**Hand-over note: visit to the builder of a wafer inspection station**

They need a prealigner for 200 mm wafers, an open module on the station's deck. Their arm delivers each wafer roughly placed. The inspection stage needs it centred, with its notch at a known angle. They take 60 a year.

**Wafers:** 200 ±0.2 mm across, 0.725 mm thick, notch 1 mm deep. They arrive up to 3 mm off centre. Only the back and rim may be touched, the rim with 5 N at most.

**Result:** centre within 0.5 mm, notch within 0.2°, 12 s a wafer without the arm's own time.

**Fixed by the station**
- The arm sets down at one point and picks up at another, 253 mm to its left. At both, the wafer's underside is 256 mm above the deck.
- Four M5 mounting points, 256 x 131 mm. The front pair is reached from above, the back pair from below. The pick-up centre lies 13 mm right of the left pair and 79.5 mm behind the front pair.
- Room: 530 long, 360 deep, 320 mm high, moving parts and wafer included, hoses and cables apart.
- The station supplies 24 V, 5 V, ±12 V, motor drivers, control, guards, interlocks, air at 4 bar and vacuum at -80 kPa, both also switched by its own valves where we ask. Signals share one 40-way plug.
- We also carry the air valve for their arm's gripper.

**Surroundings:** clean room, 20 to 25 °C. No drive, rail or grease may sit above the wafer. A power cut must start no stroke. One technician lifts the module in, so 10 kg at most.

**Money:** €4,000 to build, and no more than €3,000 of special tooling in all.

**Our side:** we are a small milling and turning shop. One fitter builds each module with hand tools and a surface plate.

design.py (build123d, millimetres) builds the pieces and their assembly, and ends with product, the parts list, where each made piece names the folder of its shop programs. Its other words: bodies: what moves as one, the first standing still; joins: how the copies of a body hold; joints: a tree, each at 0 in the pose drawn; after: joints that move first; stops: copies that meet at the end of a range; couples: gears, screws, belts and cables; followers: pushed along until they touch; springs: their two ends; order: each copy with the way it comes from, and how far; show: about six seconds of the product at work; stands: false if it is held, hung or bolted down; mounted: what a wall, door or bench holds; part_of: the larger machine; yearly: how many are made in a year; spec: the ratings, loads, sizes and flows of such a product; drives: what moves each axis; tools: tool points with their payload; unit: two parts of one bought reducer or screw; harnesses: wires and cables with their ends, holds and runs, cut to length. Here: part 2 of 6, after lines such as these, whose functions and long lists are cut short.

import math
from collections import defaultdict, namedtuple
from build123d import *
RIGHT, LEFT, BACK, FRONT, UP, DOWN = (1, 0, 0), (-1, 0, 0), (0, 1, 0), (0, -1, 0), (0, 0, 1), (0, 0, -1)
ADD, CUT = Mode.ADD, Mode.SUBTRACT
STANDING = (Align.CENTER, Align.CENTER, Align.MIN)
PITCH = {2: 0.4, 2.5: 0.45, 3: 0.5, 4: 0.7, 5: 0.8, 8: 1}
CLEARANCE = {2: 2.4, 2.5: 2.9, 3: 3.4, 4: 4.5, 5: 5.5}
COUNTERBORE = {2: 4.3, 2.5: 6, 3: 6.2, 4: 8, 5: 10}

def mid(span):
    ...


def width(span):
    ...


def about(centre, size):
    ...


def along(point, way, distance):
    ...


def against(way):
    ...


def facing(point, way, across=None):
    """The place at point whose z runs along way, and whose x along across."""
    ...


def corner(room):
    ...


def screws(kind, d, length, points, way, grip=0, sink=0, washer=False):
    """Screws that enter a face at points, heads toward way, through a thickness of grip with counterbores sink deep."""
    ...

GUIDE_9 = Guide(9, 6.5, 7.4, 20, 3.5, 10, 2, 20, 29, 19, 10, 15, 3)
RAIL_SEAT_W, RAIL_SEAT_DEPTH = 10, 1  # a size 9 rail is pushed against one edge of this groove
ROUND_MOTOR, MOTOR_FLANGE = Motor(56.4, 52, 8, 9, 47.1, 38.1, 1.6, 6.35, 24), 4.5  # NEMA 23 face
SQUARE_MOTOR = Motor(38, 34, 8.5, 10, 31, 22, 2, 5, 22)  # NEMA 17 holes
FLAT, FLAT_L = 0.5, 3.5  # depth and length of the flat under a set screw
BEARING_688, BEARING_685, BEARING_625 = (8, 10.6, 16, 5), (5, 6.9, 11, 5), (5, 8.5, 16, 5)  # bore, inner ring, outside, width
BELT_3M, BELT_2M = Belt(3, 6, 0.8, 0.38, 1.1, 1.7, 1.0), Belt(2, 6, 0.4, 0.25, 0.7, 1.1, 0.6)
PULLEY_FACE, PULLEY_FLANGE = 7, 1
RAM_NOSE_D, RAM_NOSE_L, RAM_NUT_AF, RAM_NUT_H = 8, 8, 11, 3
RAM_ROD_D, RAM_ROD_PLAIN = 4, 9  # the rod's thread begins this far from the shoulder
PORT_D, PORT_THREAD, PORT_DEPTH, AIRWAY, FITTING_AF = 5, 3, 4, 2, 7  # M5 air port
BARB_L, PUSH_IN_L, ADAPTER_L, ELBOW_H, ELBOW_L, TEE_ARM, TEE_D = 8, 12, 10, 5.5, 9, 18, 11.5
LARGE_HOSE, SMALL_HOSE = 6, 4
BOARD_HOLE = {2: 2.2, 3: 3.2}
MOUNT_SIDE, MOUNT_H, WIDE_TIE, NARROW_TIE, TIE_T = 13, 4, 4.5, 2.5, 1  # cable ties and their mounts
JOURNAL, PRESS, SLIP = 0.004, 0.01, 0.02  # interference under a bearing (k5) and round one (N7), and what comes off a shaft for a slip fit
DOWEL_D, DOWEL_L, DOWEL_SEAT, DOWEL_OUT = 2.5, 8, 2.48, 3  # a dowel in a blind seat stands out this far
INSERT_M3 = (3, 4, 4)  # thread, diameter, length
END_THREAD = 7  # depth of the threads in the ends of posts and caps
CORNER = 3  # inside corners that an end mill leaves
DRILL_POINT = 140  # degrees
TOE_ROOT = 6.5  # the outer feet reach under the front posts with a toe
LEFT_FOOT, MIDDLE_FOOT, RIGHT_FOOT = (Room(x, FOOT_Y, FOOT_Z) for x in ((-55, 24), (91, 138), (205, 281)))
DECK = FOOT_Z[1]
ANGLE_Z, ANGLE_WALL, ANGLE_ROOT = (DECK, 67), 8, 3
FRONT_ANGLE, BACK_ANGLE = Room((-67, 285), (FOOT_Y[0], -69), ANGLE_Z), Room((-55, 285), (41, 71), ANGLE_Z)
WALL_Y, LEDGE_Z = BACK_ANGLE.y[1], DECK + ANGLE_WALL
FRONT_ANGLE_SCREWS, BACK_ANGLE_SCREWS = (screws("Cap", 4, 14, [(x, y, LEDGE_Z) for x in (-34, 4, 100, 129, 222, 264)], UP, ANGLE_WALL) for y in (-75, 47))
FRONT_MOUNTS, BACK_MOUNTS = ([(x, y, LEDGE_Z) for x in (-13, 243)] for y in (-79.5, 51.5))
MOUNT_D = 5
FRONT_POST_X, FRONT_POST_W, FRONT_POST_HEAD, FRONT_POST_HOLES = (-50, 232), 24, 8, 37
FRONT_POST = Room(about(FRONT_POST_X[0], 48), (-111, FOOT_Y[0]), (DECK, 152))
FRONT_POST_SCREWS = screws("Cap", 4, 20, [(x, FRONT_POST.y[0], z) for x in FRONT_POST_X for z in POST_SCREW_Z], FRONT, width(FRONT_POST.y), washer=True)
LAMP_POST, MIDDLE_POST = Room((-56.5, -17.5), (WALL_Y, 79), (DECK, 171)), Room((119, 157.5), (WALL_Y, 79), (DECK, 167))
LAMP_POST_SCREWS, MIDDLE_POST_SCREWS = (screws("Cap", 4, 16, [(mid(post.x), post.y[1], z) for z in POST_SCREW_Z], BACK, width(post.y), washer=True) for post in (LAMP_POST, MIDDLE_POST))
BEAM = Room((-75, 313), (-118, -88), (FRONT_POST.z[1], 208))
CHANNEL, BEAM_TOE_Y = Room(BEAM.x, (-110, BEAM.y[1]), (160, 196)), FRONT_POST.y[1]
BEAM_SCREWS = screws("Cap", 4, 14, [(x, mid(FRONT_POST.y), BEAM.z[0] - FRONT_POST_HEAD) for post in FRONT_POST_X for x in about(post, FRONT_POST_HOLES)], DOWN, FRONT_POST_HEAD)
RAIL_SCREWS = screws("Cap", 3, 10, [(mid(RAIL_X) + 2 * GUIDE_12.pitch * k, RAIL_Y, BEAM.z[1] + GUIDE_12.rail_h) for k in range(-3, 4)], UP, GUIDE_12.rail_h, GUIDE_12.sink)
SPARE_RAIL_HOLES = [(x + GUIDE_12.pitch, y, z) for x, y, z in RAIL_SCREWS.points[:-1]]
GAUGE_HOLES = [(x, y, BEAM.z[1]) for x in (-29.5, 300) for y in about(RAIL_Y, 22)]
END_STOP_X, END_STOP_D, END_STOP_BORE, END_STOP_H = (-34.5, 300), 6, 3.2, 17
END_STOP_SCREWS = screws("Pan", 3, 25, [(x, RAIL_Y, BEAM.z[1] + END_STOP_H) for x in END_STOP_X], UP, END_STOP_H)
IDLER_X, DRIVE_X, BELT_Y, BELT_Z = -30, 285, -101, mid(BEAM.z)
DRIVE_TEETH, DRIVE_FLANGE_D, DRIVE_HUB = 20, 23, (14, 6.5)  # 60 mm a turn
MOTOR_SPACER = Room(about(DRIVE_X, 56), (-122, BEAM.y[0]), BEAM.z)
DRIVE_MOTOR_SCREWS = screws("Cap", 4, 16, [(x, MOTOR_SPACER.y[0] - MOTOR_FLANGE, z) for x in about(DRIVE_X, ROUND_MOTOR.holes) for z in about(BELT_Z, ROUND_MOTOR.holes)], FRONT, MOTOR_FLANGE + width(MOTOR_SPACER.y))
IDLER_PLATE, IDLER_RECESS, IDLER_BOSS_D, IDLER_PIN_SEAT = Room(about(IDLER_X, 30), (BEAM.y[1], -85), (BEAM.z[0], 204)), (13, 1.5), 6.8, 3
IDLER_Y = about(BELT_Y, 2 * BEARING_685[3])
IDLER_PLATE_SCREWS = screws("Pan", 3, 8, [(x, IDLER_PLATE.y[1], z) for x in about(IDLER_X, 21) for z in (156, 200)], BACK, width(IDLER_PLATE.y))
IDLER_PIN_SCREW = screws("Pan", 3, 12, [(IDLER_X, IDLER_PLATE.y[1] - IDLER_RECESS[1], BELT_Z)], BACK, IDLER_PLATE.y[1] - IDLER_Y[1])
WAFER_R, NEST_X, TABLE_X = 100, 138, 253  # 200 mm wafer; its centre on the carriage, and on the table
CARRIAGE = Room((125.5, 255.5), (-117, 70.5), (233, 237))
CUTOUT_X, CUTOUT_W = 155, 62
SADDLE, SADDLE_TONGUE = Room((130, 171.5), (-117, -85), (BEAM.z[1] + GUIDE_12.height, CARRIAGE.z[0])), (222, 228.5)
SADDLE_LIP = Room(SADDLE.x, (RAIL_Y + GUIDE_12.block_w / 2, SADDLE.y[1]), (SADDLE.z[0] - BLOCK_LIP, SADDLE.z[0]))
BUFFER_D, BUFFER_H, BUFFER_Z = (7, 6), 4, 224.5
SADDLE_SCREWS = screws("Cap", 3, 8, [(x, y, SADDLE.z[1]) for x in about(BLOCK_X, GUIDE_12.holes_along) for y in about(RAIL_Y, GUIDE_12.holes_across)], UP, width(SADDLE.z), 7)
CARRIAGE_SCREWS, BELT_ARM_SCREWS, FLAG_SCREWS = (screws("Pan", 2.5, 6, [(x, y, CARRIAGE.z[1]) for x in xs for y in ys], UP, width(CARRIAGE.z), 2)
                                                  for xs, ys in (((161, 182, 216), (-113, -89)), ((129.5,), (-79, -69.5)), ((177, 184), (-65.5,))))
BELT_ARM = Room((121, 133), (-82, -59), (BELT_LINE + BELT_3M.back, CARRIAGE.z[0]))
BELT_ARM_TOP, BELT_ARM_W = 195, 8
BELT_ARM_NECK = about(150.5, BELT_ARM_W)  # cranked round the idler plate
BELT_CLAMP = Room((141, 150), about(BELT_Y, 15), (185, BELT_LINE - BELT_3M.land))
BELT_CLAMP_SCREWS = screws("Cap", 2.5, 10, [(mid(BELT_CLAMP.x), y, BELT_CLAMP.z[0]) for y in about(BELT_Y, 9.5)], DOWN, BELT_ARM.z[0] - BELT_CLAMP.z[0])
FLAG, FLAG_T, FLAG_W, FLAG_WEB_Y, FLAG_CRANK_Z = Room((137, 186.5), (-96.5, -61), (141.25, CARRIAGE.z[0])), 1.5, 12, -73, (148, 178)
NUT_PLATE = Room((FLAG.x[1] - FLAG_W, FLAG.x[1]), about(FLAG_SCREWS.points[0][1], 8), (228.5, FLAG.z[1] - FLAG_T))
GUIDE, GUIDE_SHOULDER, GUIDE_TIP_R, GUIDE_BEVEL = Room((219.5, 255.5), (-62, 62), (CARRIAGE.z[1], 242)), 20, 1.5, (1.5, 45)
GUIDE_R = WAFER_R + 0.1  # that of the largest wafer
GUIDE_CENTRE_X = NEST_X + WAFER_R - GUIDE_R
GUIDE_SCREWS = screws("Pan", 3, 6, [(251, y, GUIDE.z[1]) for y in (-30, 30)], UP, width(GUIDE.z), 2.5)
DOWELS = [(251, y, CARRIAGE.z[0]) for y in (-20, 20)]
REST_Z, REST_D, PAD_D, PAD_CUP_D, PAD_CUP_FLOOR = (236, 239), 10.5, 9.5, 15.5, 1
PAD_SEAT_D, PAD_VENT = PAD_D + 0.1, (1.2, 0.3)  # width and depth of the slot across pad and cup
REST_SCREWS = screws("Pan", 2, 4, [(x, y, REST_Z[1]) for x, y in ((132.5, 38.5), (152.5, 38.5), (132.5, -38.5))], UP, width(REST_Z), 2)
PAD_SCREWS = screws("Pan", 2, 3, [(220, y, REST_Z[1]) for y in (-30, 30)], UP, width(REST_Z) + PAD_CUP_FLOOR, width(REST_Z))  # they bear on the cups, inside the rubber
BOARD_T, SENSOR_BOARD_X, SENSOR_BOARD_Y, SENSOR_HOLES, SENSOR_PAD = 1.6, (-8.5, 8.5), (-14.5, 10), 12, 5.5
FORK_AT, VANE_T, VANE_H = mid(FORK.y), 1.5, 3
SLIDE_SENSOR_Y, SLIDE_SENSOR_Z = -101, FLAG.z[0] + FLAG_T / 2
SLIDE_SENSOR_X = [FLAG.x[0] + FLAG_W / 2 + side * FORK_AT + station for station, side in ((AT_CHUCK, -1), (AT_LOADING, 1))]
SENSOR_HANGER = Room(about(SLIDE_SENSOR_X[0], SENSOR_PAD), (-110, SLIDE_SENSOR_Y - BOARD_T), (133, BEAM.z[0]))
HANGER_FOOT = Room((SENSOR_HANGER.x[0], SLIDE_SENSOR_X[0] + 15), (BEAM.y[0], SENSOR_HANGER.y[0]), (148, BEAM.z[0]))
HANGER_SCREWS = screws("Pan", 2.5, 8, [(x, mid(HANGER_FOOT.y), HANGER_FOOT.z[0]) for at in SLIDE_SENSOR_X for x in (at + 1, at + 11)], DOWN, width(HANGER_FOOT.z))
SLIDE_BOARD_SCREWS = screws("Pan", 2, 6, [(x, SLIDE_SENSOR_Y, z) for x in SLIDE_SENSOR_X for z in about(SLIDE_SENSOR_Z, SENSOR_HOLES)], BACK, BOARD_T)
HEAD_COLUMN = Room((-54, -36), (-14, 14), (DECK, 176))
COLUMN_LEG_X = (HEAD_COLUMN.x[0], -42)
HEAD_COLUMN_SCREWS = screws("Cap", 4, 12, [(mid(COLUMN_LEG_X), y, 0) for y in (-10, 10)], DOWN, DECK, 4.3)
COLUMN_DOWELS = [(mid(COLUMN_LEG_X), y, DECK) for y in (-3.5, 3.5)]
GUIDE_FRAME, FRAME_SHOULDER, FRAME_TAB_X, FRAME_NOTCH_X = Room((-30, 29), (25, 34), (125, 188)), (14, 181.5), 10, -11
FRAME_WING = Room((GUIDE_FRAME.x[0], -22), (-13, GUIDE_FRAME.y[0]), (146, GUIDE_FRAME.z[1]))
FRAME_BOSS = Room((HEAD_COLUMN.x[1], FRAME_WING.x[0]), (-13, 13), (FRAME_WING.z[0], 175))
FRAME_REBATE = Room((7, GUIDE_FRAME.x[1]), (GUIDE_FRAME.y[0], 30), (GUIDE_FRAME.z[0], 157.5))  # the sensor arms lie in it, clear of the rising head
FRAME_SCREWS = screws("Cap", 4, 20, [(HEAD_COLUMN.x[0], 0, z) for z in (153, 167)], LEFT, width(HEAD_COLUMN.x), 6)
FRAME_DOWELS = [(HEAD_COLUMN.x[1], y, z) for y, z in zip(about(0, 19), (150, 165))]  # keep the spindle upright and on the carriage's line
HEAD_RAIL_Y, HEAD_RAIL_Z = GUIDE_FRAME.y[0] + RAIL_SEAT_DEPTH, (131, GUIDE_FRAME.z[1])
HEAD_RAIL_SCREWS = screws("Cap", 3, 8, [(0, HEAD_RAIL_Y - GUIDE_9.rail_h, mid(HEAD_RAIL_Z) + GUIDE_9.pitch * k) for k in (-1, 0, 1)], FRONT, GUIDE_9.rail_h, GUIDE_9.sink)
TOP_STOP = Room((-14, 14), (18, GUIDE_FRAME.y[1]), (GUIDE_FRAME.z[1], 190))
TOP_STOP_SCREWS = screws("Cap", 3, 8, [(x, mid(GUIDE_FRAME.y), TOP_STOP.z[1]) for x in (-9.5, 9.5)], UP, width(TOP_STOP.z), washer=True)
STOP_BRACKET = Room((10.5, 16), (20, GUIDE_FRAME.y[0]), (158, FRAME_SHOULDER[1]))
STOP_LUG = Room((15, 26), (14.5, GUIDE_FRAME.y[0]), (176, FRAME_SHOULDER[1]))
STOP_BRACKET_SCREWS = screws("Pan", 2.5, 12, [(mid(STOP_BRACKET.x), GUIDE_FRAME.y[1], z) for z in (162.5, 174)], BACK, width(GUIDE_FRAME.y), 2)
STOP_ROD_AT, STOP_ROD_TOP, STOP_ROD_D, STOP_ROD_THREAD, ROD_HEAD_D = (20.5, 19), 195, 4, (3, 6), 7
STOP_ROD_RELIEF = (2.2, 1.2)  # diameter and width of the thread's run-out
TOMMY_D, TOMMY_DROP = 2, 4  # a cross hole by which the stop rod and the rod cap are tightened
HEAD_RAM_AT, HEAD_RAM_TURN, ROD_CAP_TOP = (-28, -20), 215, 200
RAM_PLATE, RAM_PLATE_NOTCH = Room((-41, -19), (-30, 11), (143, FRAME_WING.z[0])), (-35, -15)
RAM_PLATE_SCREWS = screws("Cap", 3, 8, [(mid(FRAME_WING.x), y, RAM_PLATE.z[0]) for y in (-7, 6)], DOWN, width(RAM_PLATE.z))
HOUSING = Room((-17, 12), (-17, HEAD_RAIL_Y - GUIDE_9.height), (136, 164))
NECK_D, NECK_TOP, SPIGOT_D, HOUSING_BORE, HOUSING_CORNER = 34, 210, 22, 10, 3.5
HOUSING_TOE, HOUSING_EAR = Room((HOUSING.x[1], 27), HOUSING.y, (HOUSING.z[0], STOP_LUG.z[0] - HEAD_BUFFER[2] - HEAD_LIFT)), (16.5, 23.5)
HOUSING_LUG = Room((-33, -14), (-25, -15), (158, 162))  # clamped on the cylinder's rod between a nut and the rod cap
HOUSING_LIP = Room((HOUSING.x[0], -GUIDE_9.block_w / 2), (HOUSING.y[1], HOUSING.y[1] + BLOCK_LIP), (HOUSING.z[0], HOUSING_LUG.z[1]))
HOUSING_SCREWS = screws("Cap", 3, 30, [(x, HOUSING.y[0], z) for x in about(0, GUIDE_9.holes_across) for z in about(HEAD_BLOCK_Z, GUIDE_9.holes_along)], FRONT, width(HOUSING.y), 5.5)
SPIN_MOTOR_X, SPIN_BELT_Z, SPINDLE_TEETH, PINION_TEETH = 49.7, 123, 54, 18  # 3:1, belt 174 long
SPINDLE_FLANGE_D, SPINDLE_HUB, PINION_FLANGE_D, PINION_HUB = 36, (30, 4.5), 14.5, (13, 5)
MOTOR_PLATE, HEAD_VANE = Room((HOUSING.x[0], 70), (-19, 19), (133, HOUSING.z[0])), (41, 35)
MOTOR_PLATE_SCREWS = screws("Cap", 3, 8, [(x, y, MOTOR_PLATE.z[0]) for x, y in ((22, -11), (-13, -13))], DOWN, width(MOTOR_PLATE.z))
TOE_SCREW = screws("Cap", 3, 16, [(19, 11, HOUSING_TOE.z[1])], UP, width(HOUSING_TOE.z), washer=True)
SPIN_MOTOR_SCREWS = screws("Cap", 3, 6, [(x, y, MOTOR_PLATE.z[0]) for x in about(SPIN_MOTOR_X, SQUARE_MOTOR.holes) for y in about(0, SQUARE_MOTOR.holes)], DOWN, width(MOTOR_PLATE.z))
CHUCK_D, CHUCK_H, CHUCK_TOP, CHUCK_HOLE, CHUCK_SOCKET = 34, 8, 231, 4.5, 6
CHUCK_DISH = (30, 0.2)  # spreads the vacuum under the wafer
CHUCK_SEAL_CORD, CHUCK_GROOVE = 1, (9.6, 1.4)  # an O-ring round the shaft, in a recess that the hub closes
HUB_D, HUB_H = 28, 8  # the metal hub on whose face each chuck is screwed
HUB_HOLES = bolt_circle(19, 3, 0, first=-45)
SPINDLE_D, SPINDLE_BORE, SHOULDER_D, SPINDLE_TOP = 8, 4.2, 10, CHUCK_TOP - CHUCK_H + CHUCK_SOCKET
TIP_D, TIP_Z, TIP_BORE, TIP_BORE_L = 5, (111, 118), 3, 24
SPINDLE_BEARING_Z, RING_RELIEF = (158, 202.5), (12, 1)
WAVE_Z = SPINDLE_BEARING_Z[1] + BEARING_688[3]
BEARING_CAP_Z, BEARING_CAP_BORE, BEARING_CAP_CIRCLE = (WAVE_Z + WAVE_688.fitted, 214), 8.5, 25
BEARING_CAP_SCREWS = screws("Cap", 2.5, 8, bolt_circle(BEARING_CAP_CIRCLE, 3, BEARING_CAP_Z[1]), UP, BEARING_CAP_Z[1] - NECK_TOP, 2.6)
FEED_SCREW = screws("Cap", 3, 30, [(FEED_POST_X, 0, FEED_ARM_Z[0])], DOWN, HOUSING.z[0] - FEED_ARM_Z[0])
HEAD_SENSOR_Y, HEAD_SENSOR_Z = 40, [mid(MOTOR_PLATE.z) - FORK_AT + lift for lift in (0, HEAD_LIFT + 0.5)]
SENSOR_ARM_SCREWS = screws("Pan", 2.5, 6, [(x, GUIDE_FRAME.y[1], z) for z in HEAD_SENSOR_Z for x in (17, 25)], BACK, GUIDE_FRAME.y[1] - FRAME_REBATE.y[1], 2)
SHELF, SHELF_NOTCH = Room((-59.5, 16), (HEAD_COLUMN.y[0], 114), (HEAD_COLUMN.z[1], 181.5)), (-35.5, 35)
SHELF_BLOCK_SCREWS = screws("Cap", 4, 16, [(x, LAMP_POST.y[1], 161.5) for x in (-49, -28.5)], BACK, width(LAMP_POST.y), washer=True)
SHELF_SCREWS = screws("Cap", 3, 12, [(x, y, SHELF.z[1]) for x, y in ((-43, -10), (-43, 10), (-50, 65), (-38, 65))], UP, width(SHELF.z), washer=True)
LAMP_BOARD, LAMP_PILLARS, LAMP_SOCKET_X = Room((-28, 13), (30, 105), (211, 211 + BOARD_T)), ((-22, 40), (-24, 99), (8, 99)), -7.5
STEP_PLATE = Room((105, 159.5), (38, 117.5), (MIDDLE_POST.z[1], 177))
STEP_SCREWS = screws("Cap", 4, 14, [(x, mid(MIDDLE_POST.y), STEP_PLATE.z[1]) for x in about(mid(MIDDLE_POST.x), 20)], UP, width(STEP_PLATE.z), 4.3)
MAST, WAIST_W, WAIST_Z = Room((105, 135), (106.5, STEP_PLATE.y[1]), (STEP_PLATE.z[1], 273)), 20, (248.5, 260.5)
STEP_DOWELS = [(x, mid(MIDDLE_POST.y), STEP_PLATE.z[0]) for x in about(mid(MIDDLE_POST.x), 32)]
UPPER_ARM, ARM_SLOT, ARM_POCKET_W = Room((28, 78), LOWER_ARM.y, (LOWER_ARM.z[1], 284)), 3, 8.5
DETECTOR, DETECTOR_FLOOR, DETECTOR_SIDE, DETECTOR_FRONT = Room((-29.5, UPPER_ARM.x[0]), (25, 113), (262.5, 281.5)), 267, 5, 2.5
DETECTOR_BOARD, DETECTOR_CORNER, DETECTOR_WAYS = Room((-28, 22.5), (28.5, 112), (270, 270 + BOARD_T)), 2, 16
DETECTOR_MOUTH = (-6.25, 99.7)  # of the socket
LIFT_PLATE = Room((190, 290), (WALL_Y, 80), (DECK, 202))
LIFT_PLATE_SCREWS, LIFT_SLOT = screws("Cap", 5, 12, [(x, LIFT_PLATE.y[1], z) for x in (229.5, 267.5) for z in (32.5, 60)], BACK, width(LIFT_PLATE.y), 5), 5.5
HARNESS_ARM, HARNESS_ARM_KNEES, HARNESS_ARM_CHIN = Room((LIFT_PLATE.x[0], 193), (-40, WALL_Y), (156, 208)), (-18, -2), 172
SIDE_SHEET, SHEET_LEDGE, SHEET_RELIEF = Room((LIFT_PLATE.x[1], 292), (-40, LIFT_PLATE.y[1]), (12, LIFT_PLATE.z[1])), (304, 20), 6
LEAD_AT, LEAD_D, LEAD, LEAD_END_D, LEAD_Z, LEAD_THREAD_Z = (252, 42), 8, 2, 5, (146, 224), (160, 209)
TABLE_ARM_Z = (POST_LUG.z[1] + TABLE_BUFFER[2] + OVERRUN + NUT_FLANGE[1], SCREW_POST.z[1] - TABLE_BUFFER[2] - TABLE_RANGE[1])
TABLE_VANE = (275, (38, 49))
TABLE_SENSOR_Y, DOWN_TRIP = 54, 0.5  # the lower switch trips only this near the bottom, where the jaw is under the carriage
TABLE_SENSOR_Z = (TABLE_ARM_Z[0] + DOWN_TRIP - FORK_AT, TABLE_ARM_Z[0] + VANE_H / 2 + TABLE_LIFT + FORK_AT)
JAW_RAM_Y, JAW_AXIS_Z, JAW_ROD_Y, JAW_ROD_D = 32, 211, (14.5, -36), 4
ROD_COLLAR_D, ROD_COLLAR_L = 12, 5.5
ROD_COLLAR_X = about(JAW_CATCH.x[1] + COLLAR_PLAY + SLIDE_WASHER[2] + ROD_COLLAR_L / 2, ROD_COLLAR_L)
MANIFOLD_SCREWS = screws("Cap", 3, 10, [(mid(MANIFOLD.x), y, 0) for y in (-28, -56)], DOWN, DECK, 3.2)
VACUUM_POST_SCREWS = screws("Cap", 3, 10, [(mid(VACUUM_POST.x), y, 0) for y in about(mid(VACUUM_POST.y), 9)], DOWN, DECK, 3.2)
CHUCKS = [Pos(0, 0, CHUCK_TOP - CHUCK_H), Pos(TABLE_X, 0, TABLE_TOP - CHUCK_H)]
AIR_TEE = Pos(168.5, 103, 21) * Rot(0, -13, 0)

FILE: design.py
HOST_PLUG = Pos(270, 96, 203) * Rot(62, 0, 0) * facing((0, 0, 0), RIGHT, BACK)
VALVE_PLUG = Pos(311, 76, 140) * Rot(0, -25, 0)
SENSOR_BOARDS = [*(facing((x, SLIDE_SENSOR_Y, SLIDE_SENSOR_Z), FRONT, side) for x, side in zip(SLIDE_SENSOR_X, (DOWN, UP))), *(facing((HEAD_VANE[0], HEAD_SENSOR_Y, z), BACK, LEFT) for z in HEAD_SENSOR_Z),
                 *(facing((TABLE_VANE[0], TABLE_SENSOR_Y, z), BACK, side) for z, side in zip(TABLE_SENSOR_Z, (LEFT, RIGHT)))]
SENSOR_SOCKETS = [board * Pos(0, SENSOR_BOARD_Y[0], BOARD_T) for board in SENSOR_BOARDS]
LAMP_SOCKET = facing((LAMP_SOCKET_X, LAMP_BOARD.y[1], LAMP_BOARD.z[1]), UP, LEFT)
DETECTOR_SOCKET = facing((*DETECTOR_MOUTH, DETECTOR_BOARD.z[1]), UP, LEFT)
CABLE_CLIPS = [*(facing((mid(MAST.x), MAST.y[1], z), BACK) for z in (264, 179)), *(facing((126, MIDDLE_POST.y[1], z), BACK) for z in (150, 92))]
ARM_BUNDLE, BUNDLE_D = (UPPER_ARM.y[1] + 4.5, mid(UPPER_ARM.z)), 7
ARM_TIE, TEE_TIE = facing((42, *ARM_BUNDLE), RIGHT), AIR_TEE * facing((11, 0, 0), RIGHT) * Rot(0, 0, -45) * Pos((TEE_D + LARGE_HOSE) / 2, 0, 0)
BUNDLE_TIES = [*(facing((x, ARM_BUNDLE[0], z), RIGHT) for x, z in ((70, 280), (97, 278))), facing((mid(MAST.x), ARM_BUNDLE[0], 212), UP),
               facing((18, 117, DETECTOR.z[1] - BUNDLE_D / 2 - TIE_T), RIGHT)]
TRUNK_TIE, TRUNK_D = facing((281, -14, 212), (0, -0.8, -0.6)), 10.8
HOOK_CLIPS = [*(facing((-49, LAMP_POST.y[1], z), BACK, UP) for z in (132, 64)), facing((-15, 104, SHELF.z[0]), DOWN, LEFT)]
COIL_AT, COIL_R, COIL_LEAN, MOTOR_CABLE_D = (306, -101), 30, 13, 4.5  # the carriage motor's spare cable hangs under the beam in three turns
TIE_MOUNTS = [  # seat, and place with x along the bundle
    ("Side sheet-1", facing((SIDE_SHEET.x[0], -31, 170), LEFT, DOWN)), ("Side sheet-1", facing((SIDE_SHEET.x[0], -31, 110), LEFT, DOWN)),
    ("Side sheet-1", facing((SIDE_SHEET.x[1], 66, 185), RIGHT, BACK)), ("Middle post-1", facing((127, WALL_Y, 88), FRONT)),
    ("Front post-1", facing((FRONT_POST_X[0], FRONT_POST.y[1], 100), BACK, DOWN)),
    *(("Front angle-1", facing((x, FRONT_ANGLE.y[0] + ANGLE_WALL, 42), BACK)) for x in (-44, 130, 255)),
    *(("Back angle-1", facing((-12, WALL_Y - ANGLE_WALL, z), FRONT)) for z in (42, 28)),
    ("Lift plate-1", facing((283, LIFT_PLATE.y[1], 110), BACK, LEFT)), ("Step plate-1", facing((112, 46, STEP_PLATE.z[0]), DOWN, BACK)),
    ("Side sheet-1", facing((SIDE_SHEET.x[0], 10, 145), LEFT)),
    ("Harness arm-1", facing((HARNESS_ARM.x[0], -31, 199), LEFT)), ("Harness arm-1", facing((HARNESS_ARM.x[0], -14, 180), LEFT, DOWN)),
    ("Square motor case-1", facing((62, SQUARE_MOTOR.side / 2, 165), BACK)),
    ("Right foot-1", facing((232, -24, DECK), UP)), ("Back angle-1", facing((158, WALL_Y - ANGLE_WALL, 58), FRONT)),
    ("Back angle-1", facing((90, WALL_Y - ANGLE_WALL, 59), FRONT, DOWN)),
    ("Right foot-1", facing((272, -50, DECK), UP)),
    ("Rail beam-1", facing((COIL_AT[0], BEAM_TOE_Y - MOUNT_SIDE / 2, BEAM.z[0]), DOWN))]

# ---- Set screws
HUB_START = PULLEY_FACE / 2 + PULLEY_FLANGE


def hub_middle(hub):
    return HUB_START + hub[1] / 2


def hub_screws(centre, bore, length, second):
    """A pulley's two set screws: the first bears on the shaft's flat, and the second, a quarter turn on, keeps it from rocking."""
    return [screws("Set", 3, length, [along(centre, way, radius + length)], way) for way, radius in ((RIGHT, bore / 2 - FLAT), (second, bore / 2))]


def chuck_screws(chuck):
    """Three screws draw the chuck onto its hub; a set screw on the shaft's flat, and a cap screw a quarter turn on, hold the hub."""
    centre = along(chuck.position, DOWN, HUB_H / 2)
    return [screws("Cap", 3, 8, [along((chuck * Pos(p)).position, DOWN, HUB_H) for p in HUB_HOLES], DOWN, HUB_H, 3.5),
            screws("Set", 3, 10, [along(centre, RIGHT, SPINDLE_D / 2 - FLAT + 10)], RIGHT), screws("Cap", 3, 12, [along(centre, FRONT, SPINDLE_D / 2 + 12)], FRONT)]


DRIVE_SETS = hub_screws((DRIVE_X, BELT_Y - hub_middle(DRIVE_HUB), BELT_Z), ROUND_MOTOR.shaft_d, 4, UP)
PINION_SETS = hub_screws((SPIN_MOTOR_X, 0, SPIN_BELT_Z + hub_middle(PINION_HUB)), SQUARE_MOTOR.shaft_d, 4, BACK)
SPINDLE_SETS = hub_screws((0, 0, SPIN_BELT_Z + hub_middle(SPINDLE_HUB)), SPINDLE_D, 10, BACK)
CHUCK_SCREWS, TABLE_SCREWS = (chuck_screws(chuck) for chuck in CHUCKS)
STEM_SET = screws("Set", 3, 4, [(TABLE_X, -SPINDLE_D / 2 + FLAT - 4, mid(TABLE_ARM_Z))], FRONT)
COUPLING_SETS = screws("Set", 3, 4, [(LEAD_AT[0], LEAD_AT[1] - d / 2 + FLAT - 4, z) for d, z in ((ROUND_MOTOR.shaft_d, 140.5), (LEAD_END_D, 149))], FRONT)
COLLAR_SET = screws("Set", 3, 4, [(mid(ROD_COLLAR_X), JAW_RAM_Y, JAW_AXIS_Z + ROD_COLLAR_D / 2)], UP)
KNOB_SET = screws("Set", 3, 4, [(LEAD_AT[0], LEAD_AT[1] - LEAD_END_D / 2 + FLAT - 4, 220)], FRONT)


# ---- Features
def datum(room):
    """Inside this, features are given by their places in the machine, and land about the piece's own corner."""
    return Locations(corner(room).inverse())


def block(x, y, z, mode=ADD):
    with Locations((mid(x), mid(y), mid(z))):
        Box(abs(width(x)), abs(width(y)), abs(width(z)), mode=mode)


def rods(points, way, d, length, mode=ADD):
    with Locations(*(facing(p, way) for p in points)):
        Cylinder(d / 2, length, align=STANDING, mode=mode)


def holes(points, way, d, depth):
    """Holes in a face that looks toward way."""
    rods(points, against(way), d, depth, CUT)


def outline(corners, plane=Plane.XY):
    """A sketch through corners (u, v), each rounded if it has a third number."""
    with BuildSketch(plane) as sketch:
        with BuildLine():
            Polyline(*(c[:2] for c in corners), close=True)
        make_face()
        for u, v, radius in (c for c in corners if len(c) == 3):
            fillet(sketch.vertices().sort_by_distance((u, v, 0))[0], radius)
    return sketch.sketch


def prism(corners, span, axis=UP, mode=ADD):
    """An outline in (x, y), (y, z) or (x, z), extruded over span along the third axis."""
    plane = {UP: Plane.XY.offset(span[0]), RIGHT: Plane.YZ.offset(span[0]), BACK: Plane.XZ.offset(-span[0])}[axis]
    with BuildPart() as solid:
        extrude(outline(corners, plane), amount=width(span), dir=axis)
    add(solid.part, mode=mode)


def turned(profile, mode=ADD):
    """A profile of (diameter, z), revolved about z."""
    with BuildPart() as solid:
        revolve(outline([(d / 2, z) for d, z in profile], Plane.XZ), Axis.Z)
    add(solid.part, mode=mode)


def barrel(d, z, mode=ADD):
    rods([(0, 0, z[0])], UP, d, width(z), mode)


def hexagon(across_flats, z, mode=ADD):
    radius = across_flats / math.sqrt(3)
    prism([(radius * math.cos(k * math.pi / 3), radius * math.sin(k * math.pi / 3)) for k in range(6)], z, mode=mode)


def slots(points, way, d, travel, depth, across=RIGHT):
    with BuildPart() as cutter:
        with BuildSketch():
            SlotCenterToCenter(travel, d)
        extrude(amount=-depth)
    with Locations(*(facing(p, way, across) for p in points)):
        add(cutter.part, mode=CUT)


def clearance(*sets):
    """Through holes, with their counterbores, for sets of screws."""
    for s in sets:
        holes(s.points, s.way, CLEARANCE[s.d], s.grip)
        if s.sink:
            holes(s.points, s.way, COUNTERBORE[s.d], s.sink)


def tapped(*sets, through=0):
    """Tapped holes: blind, threaded 1.5 pitches and drilled 3 past the screw's tip, or through a wall that thick."""
    for s in sets:
        mouths, engaged = [along(p, s.way, -s.grip) for p in s.points], s.reach - s.grip
        holes(mouths, s.way, s.d, through or engaged + 1.5 * PITCH[s.d])
        if not through:
            holes(mouths, s.way, s.d - PITCH[s.d], engaged + 3 * PITCH[s.d])


def dowel_seats(points, way):
    holes(points, way, DOWEL_SEAT, DOWEL_L - DOWEL_OUT + 1)


def dowel_holes(points, way):
    holes(points, way, DOWEL_D, DOWEL_OUT + 1)


def ports(places, airway):
    """M5 air ports, each with a drilled airway of that length."""
    for point, way in places:
        holes([point], way, PORT_D, PORT_DEPTH)
        holes([point], way, PORT_D - PITCH[PORT_D], airway)


def rail_seat(middle, side):
    """The span of the groove for a size 9 rail, whose edge on that side locates the rail."""
    return about(middle - side[0] * (RAIL_SEAT_W - GUIDE_9.rail_w) / 2, RAIL_SEAT_W)


def flat(d, z):
    block((d / 2 - FLAT, d), about(0, d), z, CUT)


def cross_recess(d, top):
    for size in ((d, d / 4), (d / 4, d)):
        block(about(0, size[0]), about(0, size[1]), (top - 0.45 * d, top), CUT)


def folded(line, thickness, x):
    """Sheet bent along a middle line of (y, z), with an inside radius of one thickness."""
    with BuildPart() as solid:
        with BuildSketch(Plane.YZ.offset(x[0])):
            with BuildLine():
                FilletPolyline(*line, radius=1.5 * thickness)
            trace(line_width=thickness)
        extrude(amount=width(x), dir=RIGHT)
    add(solid.part)


def sleeve(bore, d, length):
    with BuildPart() as part:
        with BuildSketch():
            Circle(d / 2)
            Circle(bore / 2, mode=CUT)
        extrude(amount=length)
    return part.part


def pin(d, length):
    with BuildPart() as part:
        barrel(d, (0, length))
        chamfer(part.edges().filter_by(GeomType.CIRCLE), 0.2)
    return part.part


def end_thread(d, z, way):
    holes([(0, 0, z)], way, d, END_THREAD)
    holes([(0, 0, z)], way, d - PITCH[d], END_THREAD + 2 * PITCH[d])


def tommy_hole(top):
    holes([(ROD_HEAD_D / 2, 0, top - TOMMY_DROP)], RIGHT, TOMMY_D, ROD_HEAD_D)


# ---- Base frame
def foot(room, *from_below, post_x=None):
    (x0, x1), (y0, y1), tip = room.x, room.y, FRONT_POST.y[0]
    front = [(x0, y0)]
    if post_x is not None:
        side = post_x + FRONT_POST_W / 2
        front = [(x0, tip), (side, tip), (side, y0, TOE_ROOT)]
    with BuildPart() as part, datum(room):
        prism([*front, (x1, y0), (x1, y1), (x0, y1)], room.z)
        tapped(FRONT_ANGLE_SCREWS, BACK_ANGLE_SCREWS, through=DECK)
        holes(FRONT_MOUNTS, UP, CLEARANCE[MOUNT_D], LEDGE_Z)
        holes(BACK_MOUNTS, UP, MOUNT_D, LEDGE_Z)
        dowel_holes(COLUMN_DOWELS, UP)
        clearance(*from_below)
    return part.part


def make_left_foot():
    return foot(LEFT_FOOT, HEAD_COLUMN_SCREWS, MANIFOLD_SCREWS, post_x=FRONT_POST_X[0])


def make_middle_foot():
    return foot(MIDDLE_FOOT, VACUUM_POST_SCREWS)


def make_right_foot():
    return foot(RIGHT_FOOT, post_x=FRONT_POST_X[1])


def angle(room, heel, toe, foot_screws, *wall_screws):
    inside = heel + math.copysign(ANGLE_WALL, toe - heel)
    with BuildPart() as part, datum(room):
        prism([(heel, DECK), (toe, DECK), (toe, LEDGE_Z), (inside, LEDGE_Z, ANGLE_ROOT), (inside, room.z[1]), (heel, room.z[1])], room.x, RIGHT)
        clearance(foot_screws)
        holes(FRONT_MOUNTS + BACK_MOUNTS, UP, CLEARANCE[MOUNT_D], ANGLE_WALL)
        holes(FRONT_MOUNTS, UP, COUNTERBORE[MOUNT_D], ANGLE_WALL / 2)
        tapped(*wall_screws, through=ANGLE_WALL)
    return part.part


def make_front_angle():
    return angle(FRONT_ANGLE, *FRONT_ANGLE.y, FRONT_ANGLE_SCREWS, FRONT_POST_SCREWS)


def make_back_angle():
    return angle(BACK_ANGLE, *BACK_ANGLE.y[::-1], BACK_ANGLE_SCREWS, LAMP_POST_SCREWS, MIDDLE_POST_SCREWS, LIFT_PLATE_SCREWS)


def make_front_post():
    (x0, x1), (left, right), top = FRONT_POST.x, about(FRONT_POST_X[0], FRONT_POST_W), FRONT_POST.z[1]
    neck = top - FRONT_POST_HEAD
    with BuildPart() as part, datum(FRONT_POST):
        prism([(left, DECK), (right, DECK), (right, neck, 2.5), (x1, neck), (x1, top), (x0, top), (x0, neck), (left, neck, 2.5)], FRONT_POST.y, BACK)
        clearance(FRONT_POST_SCREWS, BEAM_SCREWS)
    return part.part


def make_lamp_post():
    with BuildPart() as part, datum(LAMP_POST):
        block(*LAMP_POST)
        clearance(LAMP_POST_SCREWS, SHELF_BLOCK_SCREWS)
    return part.part


def make_middle_post():
    with BuildPart() as part, datum(MIDDLE_POST):
        block(*MIDDLE_POST)
        clearance(MIDDLE_POST_SCREWS)
        dowel_seats(STEP_DOWELS, UP)
        tapped(STEP_SCREWS)
    return part.part


# ---- Rail beam and belt
def make_rail_beam():
    with BuildPart() as part, datum(BEAM):
        block(*BEAM)
        block(*CHANNEL, CUT)
        for beside_idler in zip(BEAM.x, IDLER_PLATE.x):
            block(beside_idler, (BEAM_TOE_Y, BEAM.y[1]), (BEAM.z[0], CHANNEL.z[0]), CUT)
        holes([(DRIVE_X, BEAM.y[0], BELT_Z)], FRONT, DRIVE_FLANGE_D + 2, CHANNEL.y[0] - BEAM.y[0])
        holes(GAUGE_HOLES, UP, 2, 4)
        tapped(RAIL_SCREWS, RAIL_SCREWS._replace(points=SPARE_RAIL_HOLES), END_STOP_SCREWS, DRIVE_MOTOR_SCREWS, IDLER_PLATE_SCREWS, HANGER_SCREWS)
        tapped(BEAM_SCREWS, through=CHANNEL.z[0] - BEAM.z[0])
    return part.part


def make_end_stop():
    return sleeve(END_STOP_BORE, END_STOP_D, END_STOP_H)


def make_motor_spacer():
    with BuildPart() as part, datum(MOTOR_SPACER):
        block(*MOTOR_SPACER)
        fillet(part.edges().filter_by(Axis.Y), 3)
        holes([(DRIVE_X, MOTOR_SPACER.y[0], BELT_Z)], FRONT, ROUND_MOTOR.pilot_d + 0.1, width(MOTOR_SPACER.y))
        clearance(DRIVE_MOTOR_SCREWS)
    return part.part


def make_idler_plate():
    boss_end = (IDLER_X, IDLER_Y[1], BELT_Z)
    with BuildPart() as part, datum(IDLER_PLATE):
        block(*IDLER_PLATE)
        rods([boss_end], BACK, IDLER_BOSS_D, IDLER_PLATE.y[0] - IDLER_Y[1])
        holes([boss_end], FRONT, BEARING_685[0], IDLER_PIN_SEAT + 0.5)
        holes([(IDLER_X, IDLER_PLATE.y[1], BELT_Z)], BACK, *IDLER_RECESS)
        clearance(IDLER_PIN_SCREW)
        slots(IDLER_PLATE_SCREWS.points, BACK, CLEARANCE[3], 3, width(IDLER_PLATE.y))  # they tension the belt
    return part.part


def make_idler_pin():
    length = width(IDLER_Y) + IDLER_PIN_SEAT
    with BuildPart() as part:
        barrel(IDLER_BOSS_D, (-1.5, 0))
        barrel(BEARING_685[0] - SLIP, (0, length))
        chamfer(part.edges().sort_by(Axis.Z)[-1], 0.2)
        end_thread(IDLER_PIN_SCREW.d, length, UP)
    return part.part


# ---- Carriage
def make_carriage_plate():
    top, thick = CARRIAGE.z[1], width(CARRIAGE.z)
    with BuildPart() as part, datum(CARRIAGE):
        block(*CARRIAGE)
        slots([(CARRIAGE.x[0], 0, top)], UP, CUTOUT_W, 2 * (CUTOUT_X - CARRIAGE.x[0]), thick)
        holes(REST_SCREWS.points, UP, REST_D + 0.1, REST_SCREWS.grip)
        holes(PAD_SCREWS.points, UP, PAD_CUP_D + 0.1, PAD_SCREWS.grip)
        holes(DOWELS, DOWN, DOWEL_SEAT, thick)
        clearance(CARRIAGE_SCREWS, BELT_ARM_SCREWS, FLAG_SCREWS)
        tapped(GUIDE_SCREWS, REST_SCREWS, PAD_SCREWS, through=thick)
    return part.part


def make_saddle():
    with BuildPart() as part, datum(SADDLE):
        block(*SADDLE)
        block((SADDLE.x[1], SADDLE_TONGUE[0]), SADDLE.y, (SADDLE_TONGUE[1], SADDLE.z[1]))  # passes over the end stop
        block(*SADDLE_LIP)
        clearance(SADDLE_SCREWS)
        tapped(CARRIAGE_SCREWS)
    return part.part

def make_buffer():
    with BuildPart() as part:
        turned([(0, 0), (BUFFER_D[0], 0), (BUFFER_D[1], -BUFFER_H), (0, -BUFFER_H)])
    return part.part


def make_belt_arm():
    (x0, x1), (left, right), (y0, y1), toe, (tip, heel) = BELT_ARM_NECK, BELT_ARM.x, BELT_ARM.y, BELT_CLAMP.x[0], BELT_CLAMP.y
    with BuildPart() as part, datum(BELT_ARM):
        block(*BELT_ARM)
        prism([(left, y0), (x0, y0, CORNER), (x0, heel, CORNER), (toe, heel), (toe, tip), (x1, tip),
               (x1, y0 + BELT_ARM_W, CORNER), (right, y0 + BELT_ARM_W, CORNER), (right, y1), (left, y1)], (BELT_ARM.z[0], BELT_ARM_TOP))
        tapped(BELT_ARM_SCREWS)
        tapped(BELT_CLAMP_SCREWS, through=BELT_ARM_TOP - BELT_ARM.z[0])
    return part.part


def make_belt_clamp():
    with BuildPart() as part, datum(BELT_CLAMP):
        block(*BELT_CLAMP)
        for k in range(round(width(BELT_CLAMP.x) / BELT_3M.pitch)):
            block(about(BELT_CLAMP.x[0] + (k + 0.5) * BELT_3M.pitch, BELT_3M.root), BELT_CLAMP.y, (BELT_CLAMP.z[1] - BELT_3M.tooth, BELT_CLAMP.z[1]), CUT)
        clearance(BELT_CLAMP_SCREWS)
    return part.part


def flag_outline(x, z):
    """The cranked strip over a span of x; z gives its lower end, both knees and its upper end."""
    (x0, x1), (z0, low, high, z1) = x, z
    return [(x0, z0), (x0 + FLAG_W, z0), (x0 + FLAG_W, low, 2), (x1, high - FLAG_W / 2), (x1, z1), (x1 - FLAG_W, z1), (x1 - FLAG_W, high, 2), (x0, low + FLAG_W / 2)]


def make_carriage_flag():
    z0, z1 = FLAG.z
    vane, tab = z0 + FLAG_T / 2, z1 - FLAG_T / 2
    with BuildPart() as part, datum(FLAG):
        folded([(FLAG.y[0], vane), (FLAG_WEB_Y, vane), (FLAG_WEB_Y, tab), (FLAG.y[1], tab)], FLAG_T, FLAG.x)
        prism(flag_outline(FLAG.x, (z0, *FLAG_CRANK_Z, z1)), FLAG.y, BACK, Mode.INTERSECT)
        holes(FLAG_SCREWS.points, UP, CLEARANCE[FLAG_SCREWS.d], FLAG_SCREWS.reach)
    return part.part


def make_nut_plate():
    with BuildPart() as part, datum(NUT_PLATE):
        block(*NUT_PLATE)
        fillet(part.edges().filter_by(Axis.Z), 1.5)
        tapped(FLAG_SCREWS, through=FLAG_T + width(NUT_PLATE.z))
    return part.part


def make_wafer_guide():
    (x0, x1), (y0, y1), (z0, z1), cut, (wide, slope) = *GUIDE, GUIDE_SHOULDER, GUIDE_BEVEL
    wall_top = z1 - wide * math.tan(math.radians(slope))
    with BuildPart() as part, datum(GUIDE):
        prism([(x0, y0, GUIDE_TIP_R), (x1 - cut, y0), (x1, y0 + cut), (x1, y1 - cut), (x1 - cut, y1), (x0, y1, GUIDE_TIP_R)], GUIDE.z)
        with Locations((GUIDE_CENTRE_X, 0, 0)):
            turned([(0, z0), (2 * GUIDE_R, z0), (2 * GUIDE_R, wall_top), (2 * (GUIDE_R + wide), z1), (0, z1)], CUT)  # 200 mm wafer
        clearance(GUIDE_SCREWS)
        holes(DOWELS[:1], DOWN, DOWEL_D, GUIDE.z[1] - CARRIAGE.z[0])
        slots(DOWELS[1:], DOWN, DOWEL_D, 2, GUIDE.z[1] - CARRIAGE.z[0], BACK)
    return part.part


def button(d, fixing):
    with BuildPart() as part:
        barrel(d, (0, width(REST_Z)))
        chamfer(part.edges().sort_by(Axis.Z)[-1], 0.4)
        Hole(CLEARANCE[fixing.d] / 2)
        holes([(0, 0, width(REST_Z))], UP, COUNTERBORE[fixing.d], fixing.sink)
    return part.part


def make_wafer_rest():
    return button(REST_D, REST_SCREWS)


def make_grip_pad():
    with BuildPart() as part:
        add(button(PAD_D, PAD_SCREWS))
        block(about(0, PAD_D), about(0, PAD_VENT[0]), about(width(REST_Z), 2 * PAD_VENT[1]), CUT)  # vent, so that the wafer doesn't stick
    return part.part


def make_pad_cup():
    rim = CARRIAGE.z[1] - REST_Z[0]
    with BuildPart() as part:
        turned([(CLEARANCE[2], -PAD_CUP_FLOOR), (PAD_CUP_D, -PAD_CUP_FLOOR), (PAD_CUP_D, rim), (PAD_SEAT_D, rim), (PAD_SEAT_D, 0), (CLEARANCE[2], 0)])
        block(about(0, PAD_CUP_D), about(0, PAD_VENT[0]), about(rim, 2 * PAD_VENT[1]), CUT)
    return part.part


def make_sensor_hanger():
    (x0, x1), (y0, y1), post_x, post_y = HANGER_FOOT.x, HANGER_FOOT.y, SENSOR_HANGER.x[1], SENSOR_HANGER.y[1]
    with BuildPart() as part, datum(SENSOR_HANGER):
        block(*SENSOR_HANGER)
        prism([(x0, y0), (x1, y0), (x1, y1), (post_x, y1, CORNER), (post_x, post_y), (x0, post_y)], HANGER_FOOT.z)
        clearance(HANGER_SCREWS)
        tapped(SLIDE_BOARD_SCREWS)
    return part.part


def make_sensor_board():
    with BuildPart() as part:
        block(SENSOR_BOARD_X, SENSOR_BOARD_Y, (0, BOARD_T))
        with GridLocations(SENSOR_HOLES, 1, 2, 1):
            Hole(BOARD_HOLE[2] / 2)
    return part.part


# ---- Spindle head
def make_head_column():
    (x0, x1), (z0, z1), leg, chin = HEAD_COLUMN.x, HEAD_COLUMN.z, COLUMN_LEG_X[1], FRAME_BOSS.z[0]
    with BuildPart() as part, datum(HEAD_COLUMN):
        prism([(x0, z0), (leg, z0), (leg, chin, 5.5), (x1, chin), (x1, z1), (x0, z1)], HEAD_COLUMN.y, BACK)
        clearance(FRAME_SCREWS)
        dowel_seats(COLUMN_DOWELS, DOWN)
        dowel_holes(FRAME_DOWELS, RIGHT)
        tapped(HEAD_COLUMN_SCREWS, SHELF_SCREWS)
    return part.part


def make_guide_frame():
    (x0, x1), (z0, z1), (step_x, step_z), sill, notch = GUIDE_FRAME.x, GUIDE_FRAME.z, FRAME_SHOULDER, HEAD_RAIL_Z[0], FRAME_WING.z[0]
    rebate_x, rebate_z = FRAME_REBATE.x[0], FRAME_REBATE.z[1]
    with BuildPart() as part, datum(GUIDE_FRAME):
        prism([(x0, notch), (FRAME_NOTCH_X, notch, 3), (FRAME_NOTCH_X, sill), (FRAME_TAB_X, sill, 3), (FRAME_TAB_X, z0), (x1, z0), (x1, step_z), (step_x, step_z, 3), (step_x, z1), (x0, z1)], GUIDE_FRAME.y, BACK)
        block(*FRAME_WING)
        block(*FRAME_BOSS)
        block(rail_seat(0, LEFT), (GUIDE_FRAME.y[0], HEAD_RAIL_Y), HEAD_RAIL_Z, CUT)
        prism([(rebate_x, z0), (x1, z0), (x1, rebate_z), (rebate_x, rebate_z, 8.5)], FRAME_REBATE.y, BACK, CUT)
        clearance(STOP_BRACKET_SCREWS, SENSOR_ARM_SCREWS)
        dowel_seats(FRAME_DOWELS, LEFT)
        tapped(FRAME_SCREWS, TOP_STOP_SCREWS, RAM_PLATE_SCREWS, HEAD_RAIL_SCREWS)
    return part.part


def make_top_stop():
    with BuildPart() as part, datum(TOP_STOP):
        block(*TOP_STOP)
        fillet(part.edges().filter_by(Axis.Z), 1)
        clearance(TOP_STOP_SCREWS)
    return part.part


def make_stop_bracket():
    (x0, x1), (z0, z1), tip, under = STOP_BRACKET.x, STOP_BRACKET.z, STOP_LUG.x[1], STOP_LUG.z[0]
    with BuildPart() as part, datum(STOP_BRACKET):
        prism([(x0, z0), (x1, z0), (x1, under, CORNER / 2), (tip, under), (tip, z1), (x0, z1)], STOP_BRACKET.y, BACK)
        block(*STOP_LUG)
        holes([(*STOP_ROD_AT, STOP_LUG.z[1])], UP, CLEARANCE[STOP_ROD_D], width(STOP_LUG.z))
        tapped(STOP_BRACKET_SCREWS, through=width(STOP_BRACKET.y))
    return part.part


def make_stop_rod():
    head = (STOP_LUG.z[1] - HOUSING_TOE.z[1], STOP_ROD_TOP - HOUSING_TOE.z[1])
    with BuildPart() as part:
        barrel(STOP_ROD_THREAD[0], (-STOP_ROD_THREAD[1], -STOP_ROD_RELIEF[1]))
        barrel(STOP_ROD_RELIEF[0], (-STOP_ROD_RELIEF[1], 0))
        barrel(STOP_ROD_D, (0, head[0]))
        barrel(ROD_HEAD_D, head)
        ends = part.edges().filter_by(GeomType.CIRCLE).sort_by(Axis.Z)
        chamfer([ends[0], ends[-1]], 0.4)
        tommy_hole(head[1])
    return part.part


def make_cylinder_plate():
    (x0, x1), (y0, y1), (notch_x, notch_y) = RAM_PLATE.x, RAM_PLATE.y, RAM_PLATE_NOTCH
    with BuildPart() as part, datum(RAM_PLATE):
        prism([(x0, y0, 6), (x1, y0, 4), (x1, y1, 1), (notch_x, y1, 1), (notch_x, notch_y, 1.5), (x0, notch_y, 1)], RAM_PLATE.z)
        holes([(*HEAD_RAM_AT, RAM_PLATE.z[1])], UP, RAM_NOSE_D + 0.3, width(RAM_PLATE.z))
        clearance(RAM_PLATE_SCREWS)
    return part.part


def make_rod_cap():
    top = ROD_CAP_TOP - HOUSING_LUG.z[1]
    with BuildPart() as part:
        barrel(ROD_HEAD_D, (0, top))
        chamfer(part.edges().sort_by(Axis.Z)[-1], 0.4)
        end_thread(RAM_ROD_D, 0, DOWN)
        tommy_hole(top)
    return part.part


def make_spindle_housing():
    (x0, x1), (y0, y1), (ear_x, ear_y) = HOUSING_TOE.x, HOUSING_TOE.y, HOUSING_EAR
    (lug_x, lug_y), left = HOUSING_LUG[:2], HOUSING.x[0]
    leans = [math.atan2(y, x0) - math.copysign(math.acos(NECK_D / 2 / math.hypot(x0, y)), y) for y in (y0, y1)]
    flanks = [(NECK_D / 2 * math.cos(a), NECK_D / 2 * math.sin(a)) for a in leans]  # where the block's right side runs into the neck
    with BuildPart() as part, datum(HOUSING):
        barrel(NECK_D, (HOUSING.z[0], NECK_TOP))
        block(about(0, NECK_D), (y1, NECK_D), HOUSING.z, CUT)  # seat of the rail block
        prism([(left, y0), (x0, y0), *flanks, (x0, y1), (left, y1)], HOUSING.z)
        prism([(x0, y0), (x1, y0), (x1, ear_y), (ear_x, ear_y), (ear_x, y1, HOUSING_CORNER), (x0, y1)], HOUSING_TOE.z)
        prism([(lug_x[0], lug_y[0]), (lug_x[1], lug_y[0]), (lug_x[1], y0, HOUSING_CORNER), (0, y0), (left, 0), (left, lug_y[1], HOUSING_CORNER), (lug_x[0], lug_y[1])], HOUSING_LUG.z)
        block(*HOUSING_LIP)
        barrel(SPIGOT_D, MOTOR_PLATE.z)
        barrel(HOUSING_BORE, (MOTOR_PLATE.z[0], NECK_TOP), CUT)
        barrel(BEARING_688[2], (SPINDLE_BEARING_Z[0], NECK_TOP), CUT)  # H7, for two bearings 688
        holes([(0, 0, SPINDLE_BEARING_Z[0])], UP, *RING_RELIEF)
        holes([(*HEAD_RAM_AT, HOUSING_LUG.z[1])], UP, CLEARANCE[RAM_ROD_D], width(HOUSING_LUG.z))
        holes([(*STOP_ROD_AT, HOUSING_TOE.z[1])], UP, STOP_ROD_THREAD[0], width(HOUSING_TOE.z))
        clearance(HOUSING_SCREWS, TOE_SCREW)
        tapped(MOTOR_PLATE_SCREWS, FEED_SCREW, BEARING_CAP_SCREWS)
    return part.part


def make_bearing_cap():
    with BuildPart() as part, Locations((0, 0, -BEARING_CAP_Z[0])):
        barrel(NECK_D, (NECK_TOP, BEARING_CAP_Z[1]))
        chamfer(part.edges().sort_by(Axis.Z)[-1], 0.3)
        barrel(BEARING_688[2] - 0.1, BEARING_CAP_Z)
        barrel(BEARING_CAP_BORE, BEARING_CAP_Z, CUT)
        clearance(BEARING_CAP_SCREWS)
    return part.part


def make_motor_plate():
    (x0, x1), (y0, y1), (left, right), waist = MOTOR_PLATE.x, MOTOR_PLATE.y, about(HEAD_VANE[0], VANE_T), HOUSING.y[1] - 0.5
    with BuildPart() as part, datum(MOTOR_PLATE):
        prism([(x0, y0), (x1, y0), (x1, y1), (right, y1, 3), (right, HEAD_VANE[1]), (left, HEAD_VANE[1]), (left, y1, 3), (HOUSING_TOE.x[1], y1), (HOUSING_TOE.x[1], waist, 3), (x0, waist)], MOTOR_PLATE.z)
        barrel(SPIGOT_D + 0.1, MOTOR_PLATE.z, CUT)
        slots([(SPIN_MOTOR_X, 0, MOTOR_PLATE.z[0])], DOWN, SQUARE_MOTOR.pilot_d + 0.2, 2, width(MOTOR_PLATE.z))  # the motor slides to tension the belt
        slots(SPIN_MOTOR_SCREWS.points, DOWN, CLEARANCE[3], 2, width(MOTOR_PLATE.z))
        clearance(MOTOR_PLATE_SCREWS, FEED_SCREW)
        tapped(TOE_SCREW, through=width(MOTOR_PLATE.z))
    return part.part


def make_spindle():
    step, point = TIP_Z[0] + TIP_BORE_L, SPINDLE_BORE / 2 / math.tan(math.radians(DRILL_POINT / 2))
    with BuildPart() as part, Locations((0, 0, -TIP_Z[0])):
        barrel(TIP_D, TIP_Z)
        barrel(SPINDLE_D - SLIP, (TIP_Z[1], SPINDLE_TOP))
        barrel(SPINDLE_D + JOURNAL, (SPINDLE_BEARING_Z[0], WAVE_Z))  # k5, for two bearings 688
        barrel(SHOULDER_D, (SPINDLE_BEARING_Z[0] + BEARING_688[3], SPINDLE_BEARING_Z[1]))
        chamfer(part.edges().sort_by(Axis.Z)[0], 0.4)
        chamfer(part.edges().sort_by(Axis.Z)[-1], 0.2)
        barrel(TIP_BORE, (TIP_Z[0], step), CUT)
        turned([(0, step - point), (SPINDLE_BORE, step), (SPINDLE_BORE, SPINDLE_TOP), (0, SPINDLE_TOP)], CUT)
        for s in (SPINDLE_SETS[0], CHUCK_SCREWS[1]):
            flat(SPINDLE_D, about(s.points[0][2], FLAT_L))
    return part.part


def make_chuck():
    with BuildPart() as part:
        barrel(CHUCK_D, (0, CHUCK_H))
        chamfer(part.edges().filter_by(GeomType.CIRCLE), 0.3)
        barrel(SPINDLE_D, (0, CHUCK_SOCKET), CUT)
        holes([(0, 0, 0)], DOWN, *CHUCK_GROOVE)
        barrel(CHUCK_HOLE, (0, CHUCK_H), CUT)
        turned([(0, CHUCK_H), (CHUCK_DISH[0], CHUCK_H), (0, CHUCK_H - CHUCK_DISH[1])], CUT)
        holes(HUB_HOLES, DOWN, INSERT_M3[1], INSERT_M3[2] + 1)
    return part.part


def make_chuck_hub():
    face_screws, *side_screws = CHUCK_SCREWS
    with BuildPart() as part:
        barrel(HUB_D, (0, HUB_H))
        chamfer(part.edges().filter_by(GeomType.CIRCLE), 0.3)
        Hole(SPINDLE_D / 2)
        clearance(face_screws._replace(points=HUB_HOLES))
        for s in side_screws:
            rods([(0, 0, HUB_H / 2)], s.way, s.d, HUB_D, CUT)
    return part.part
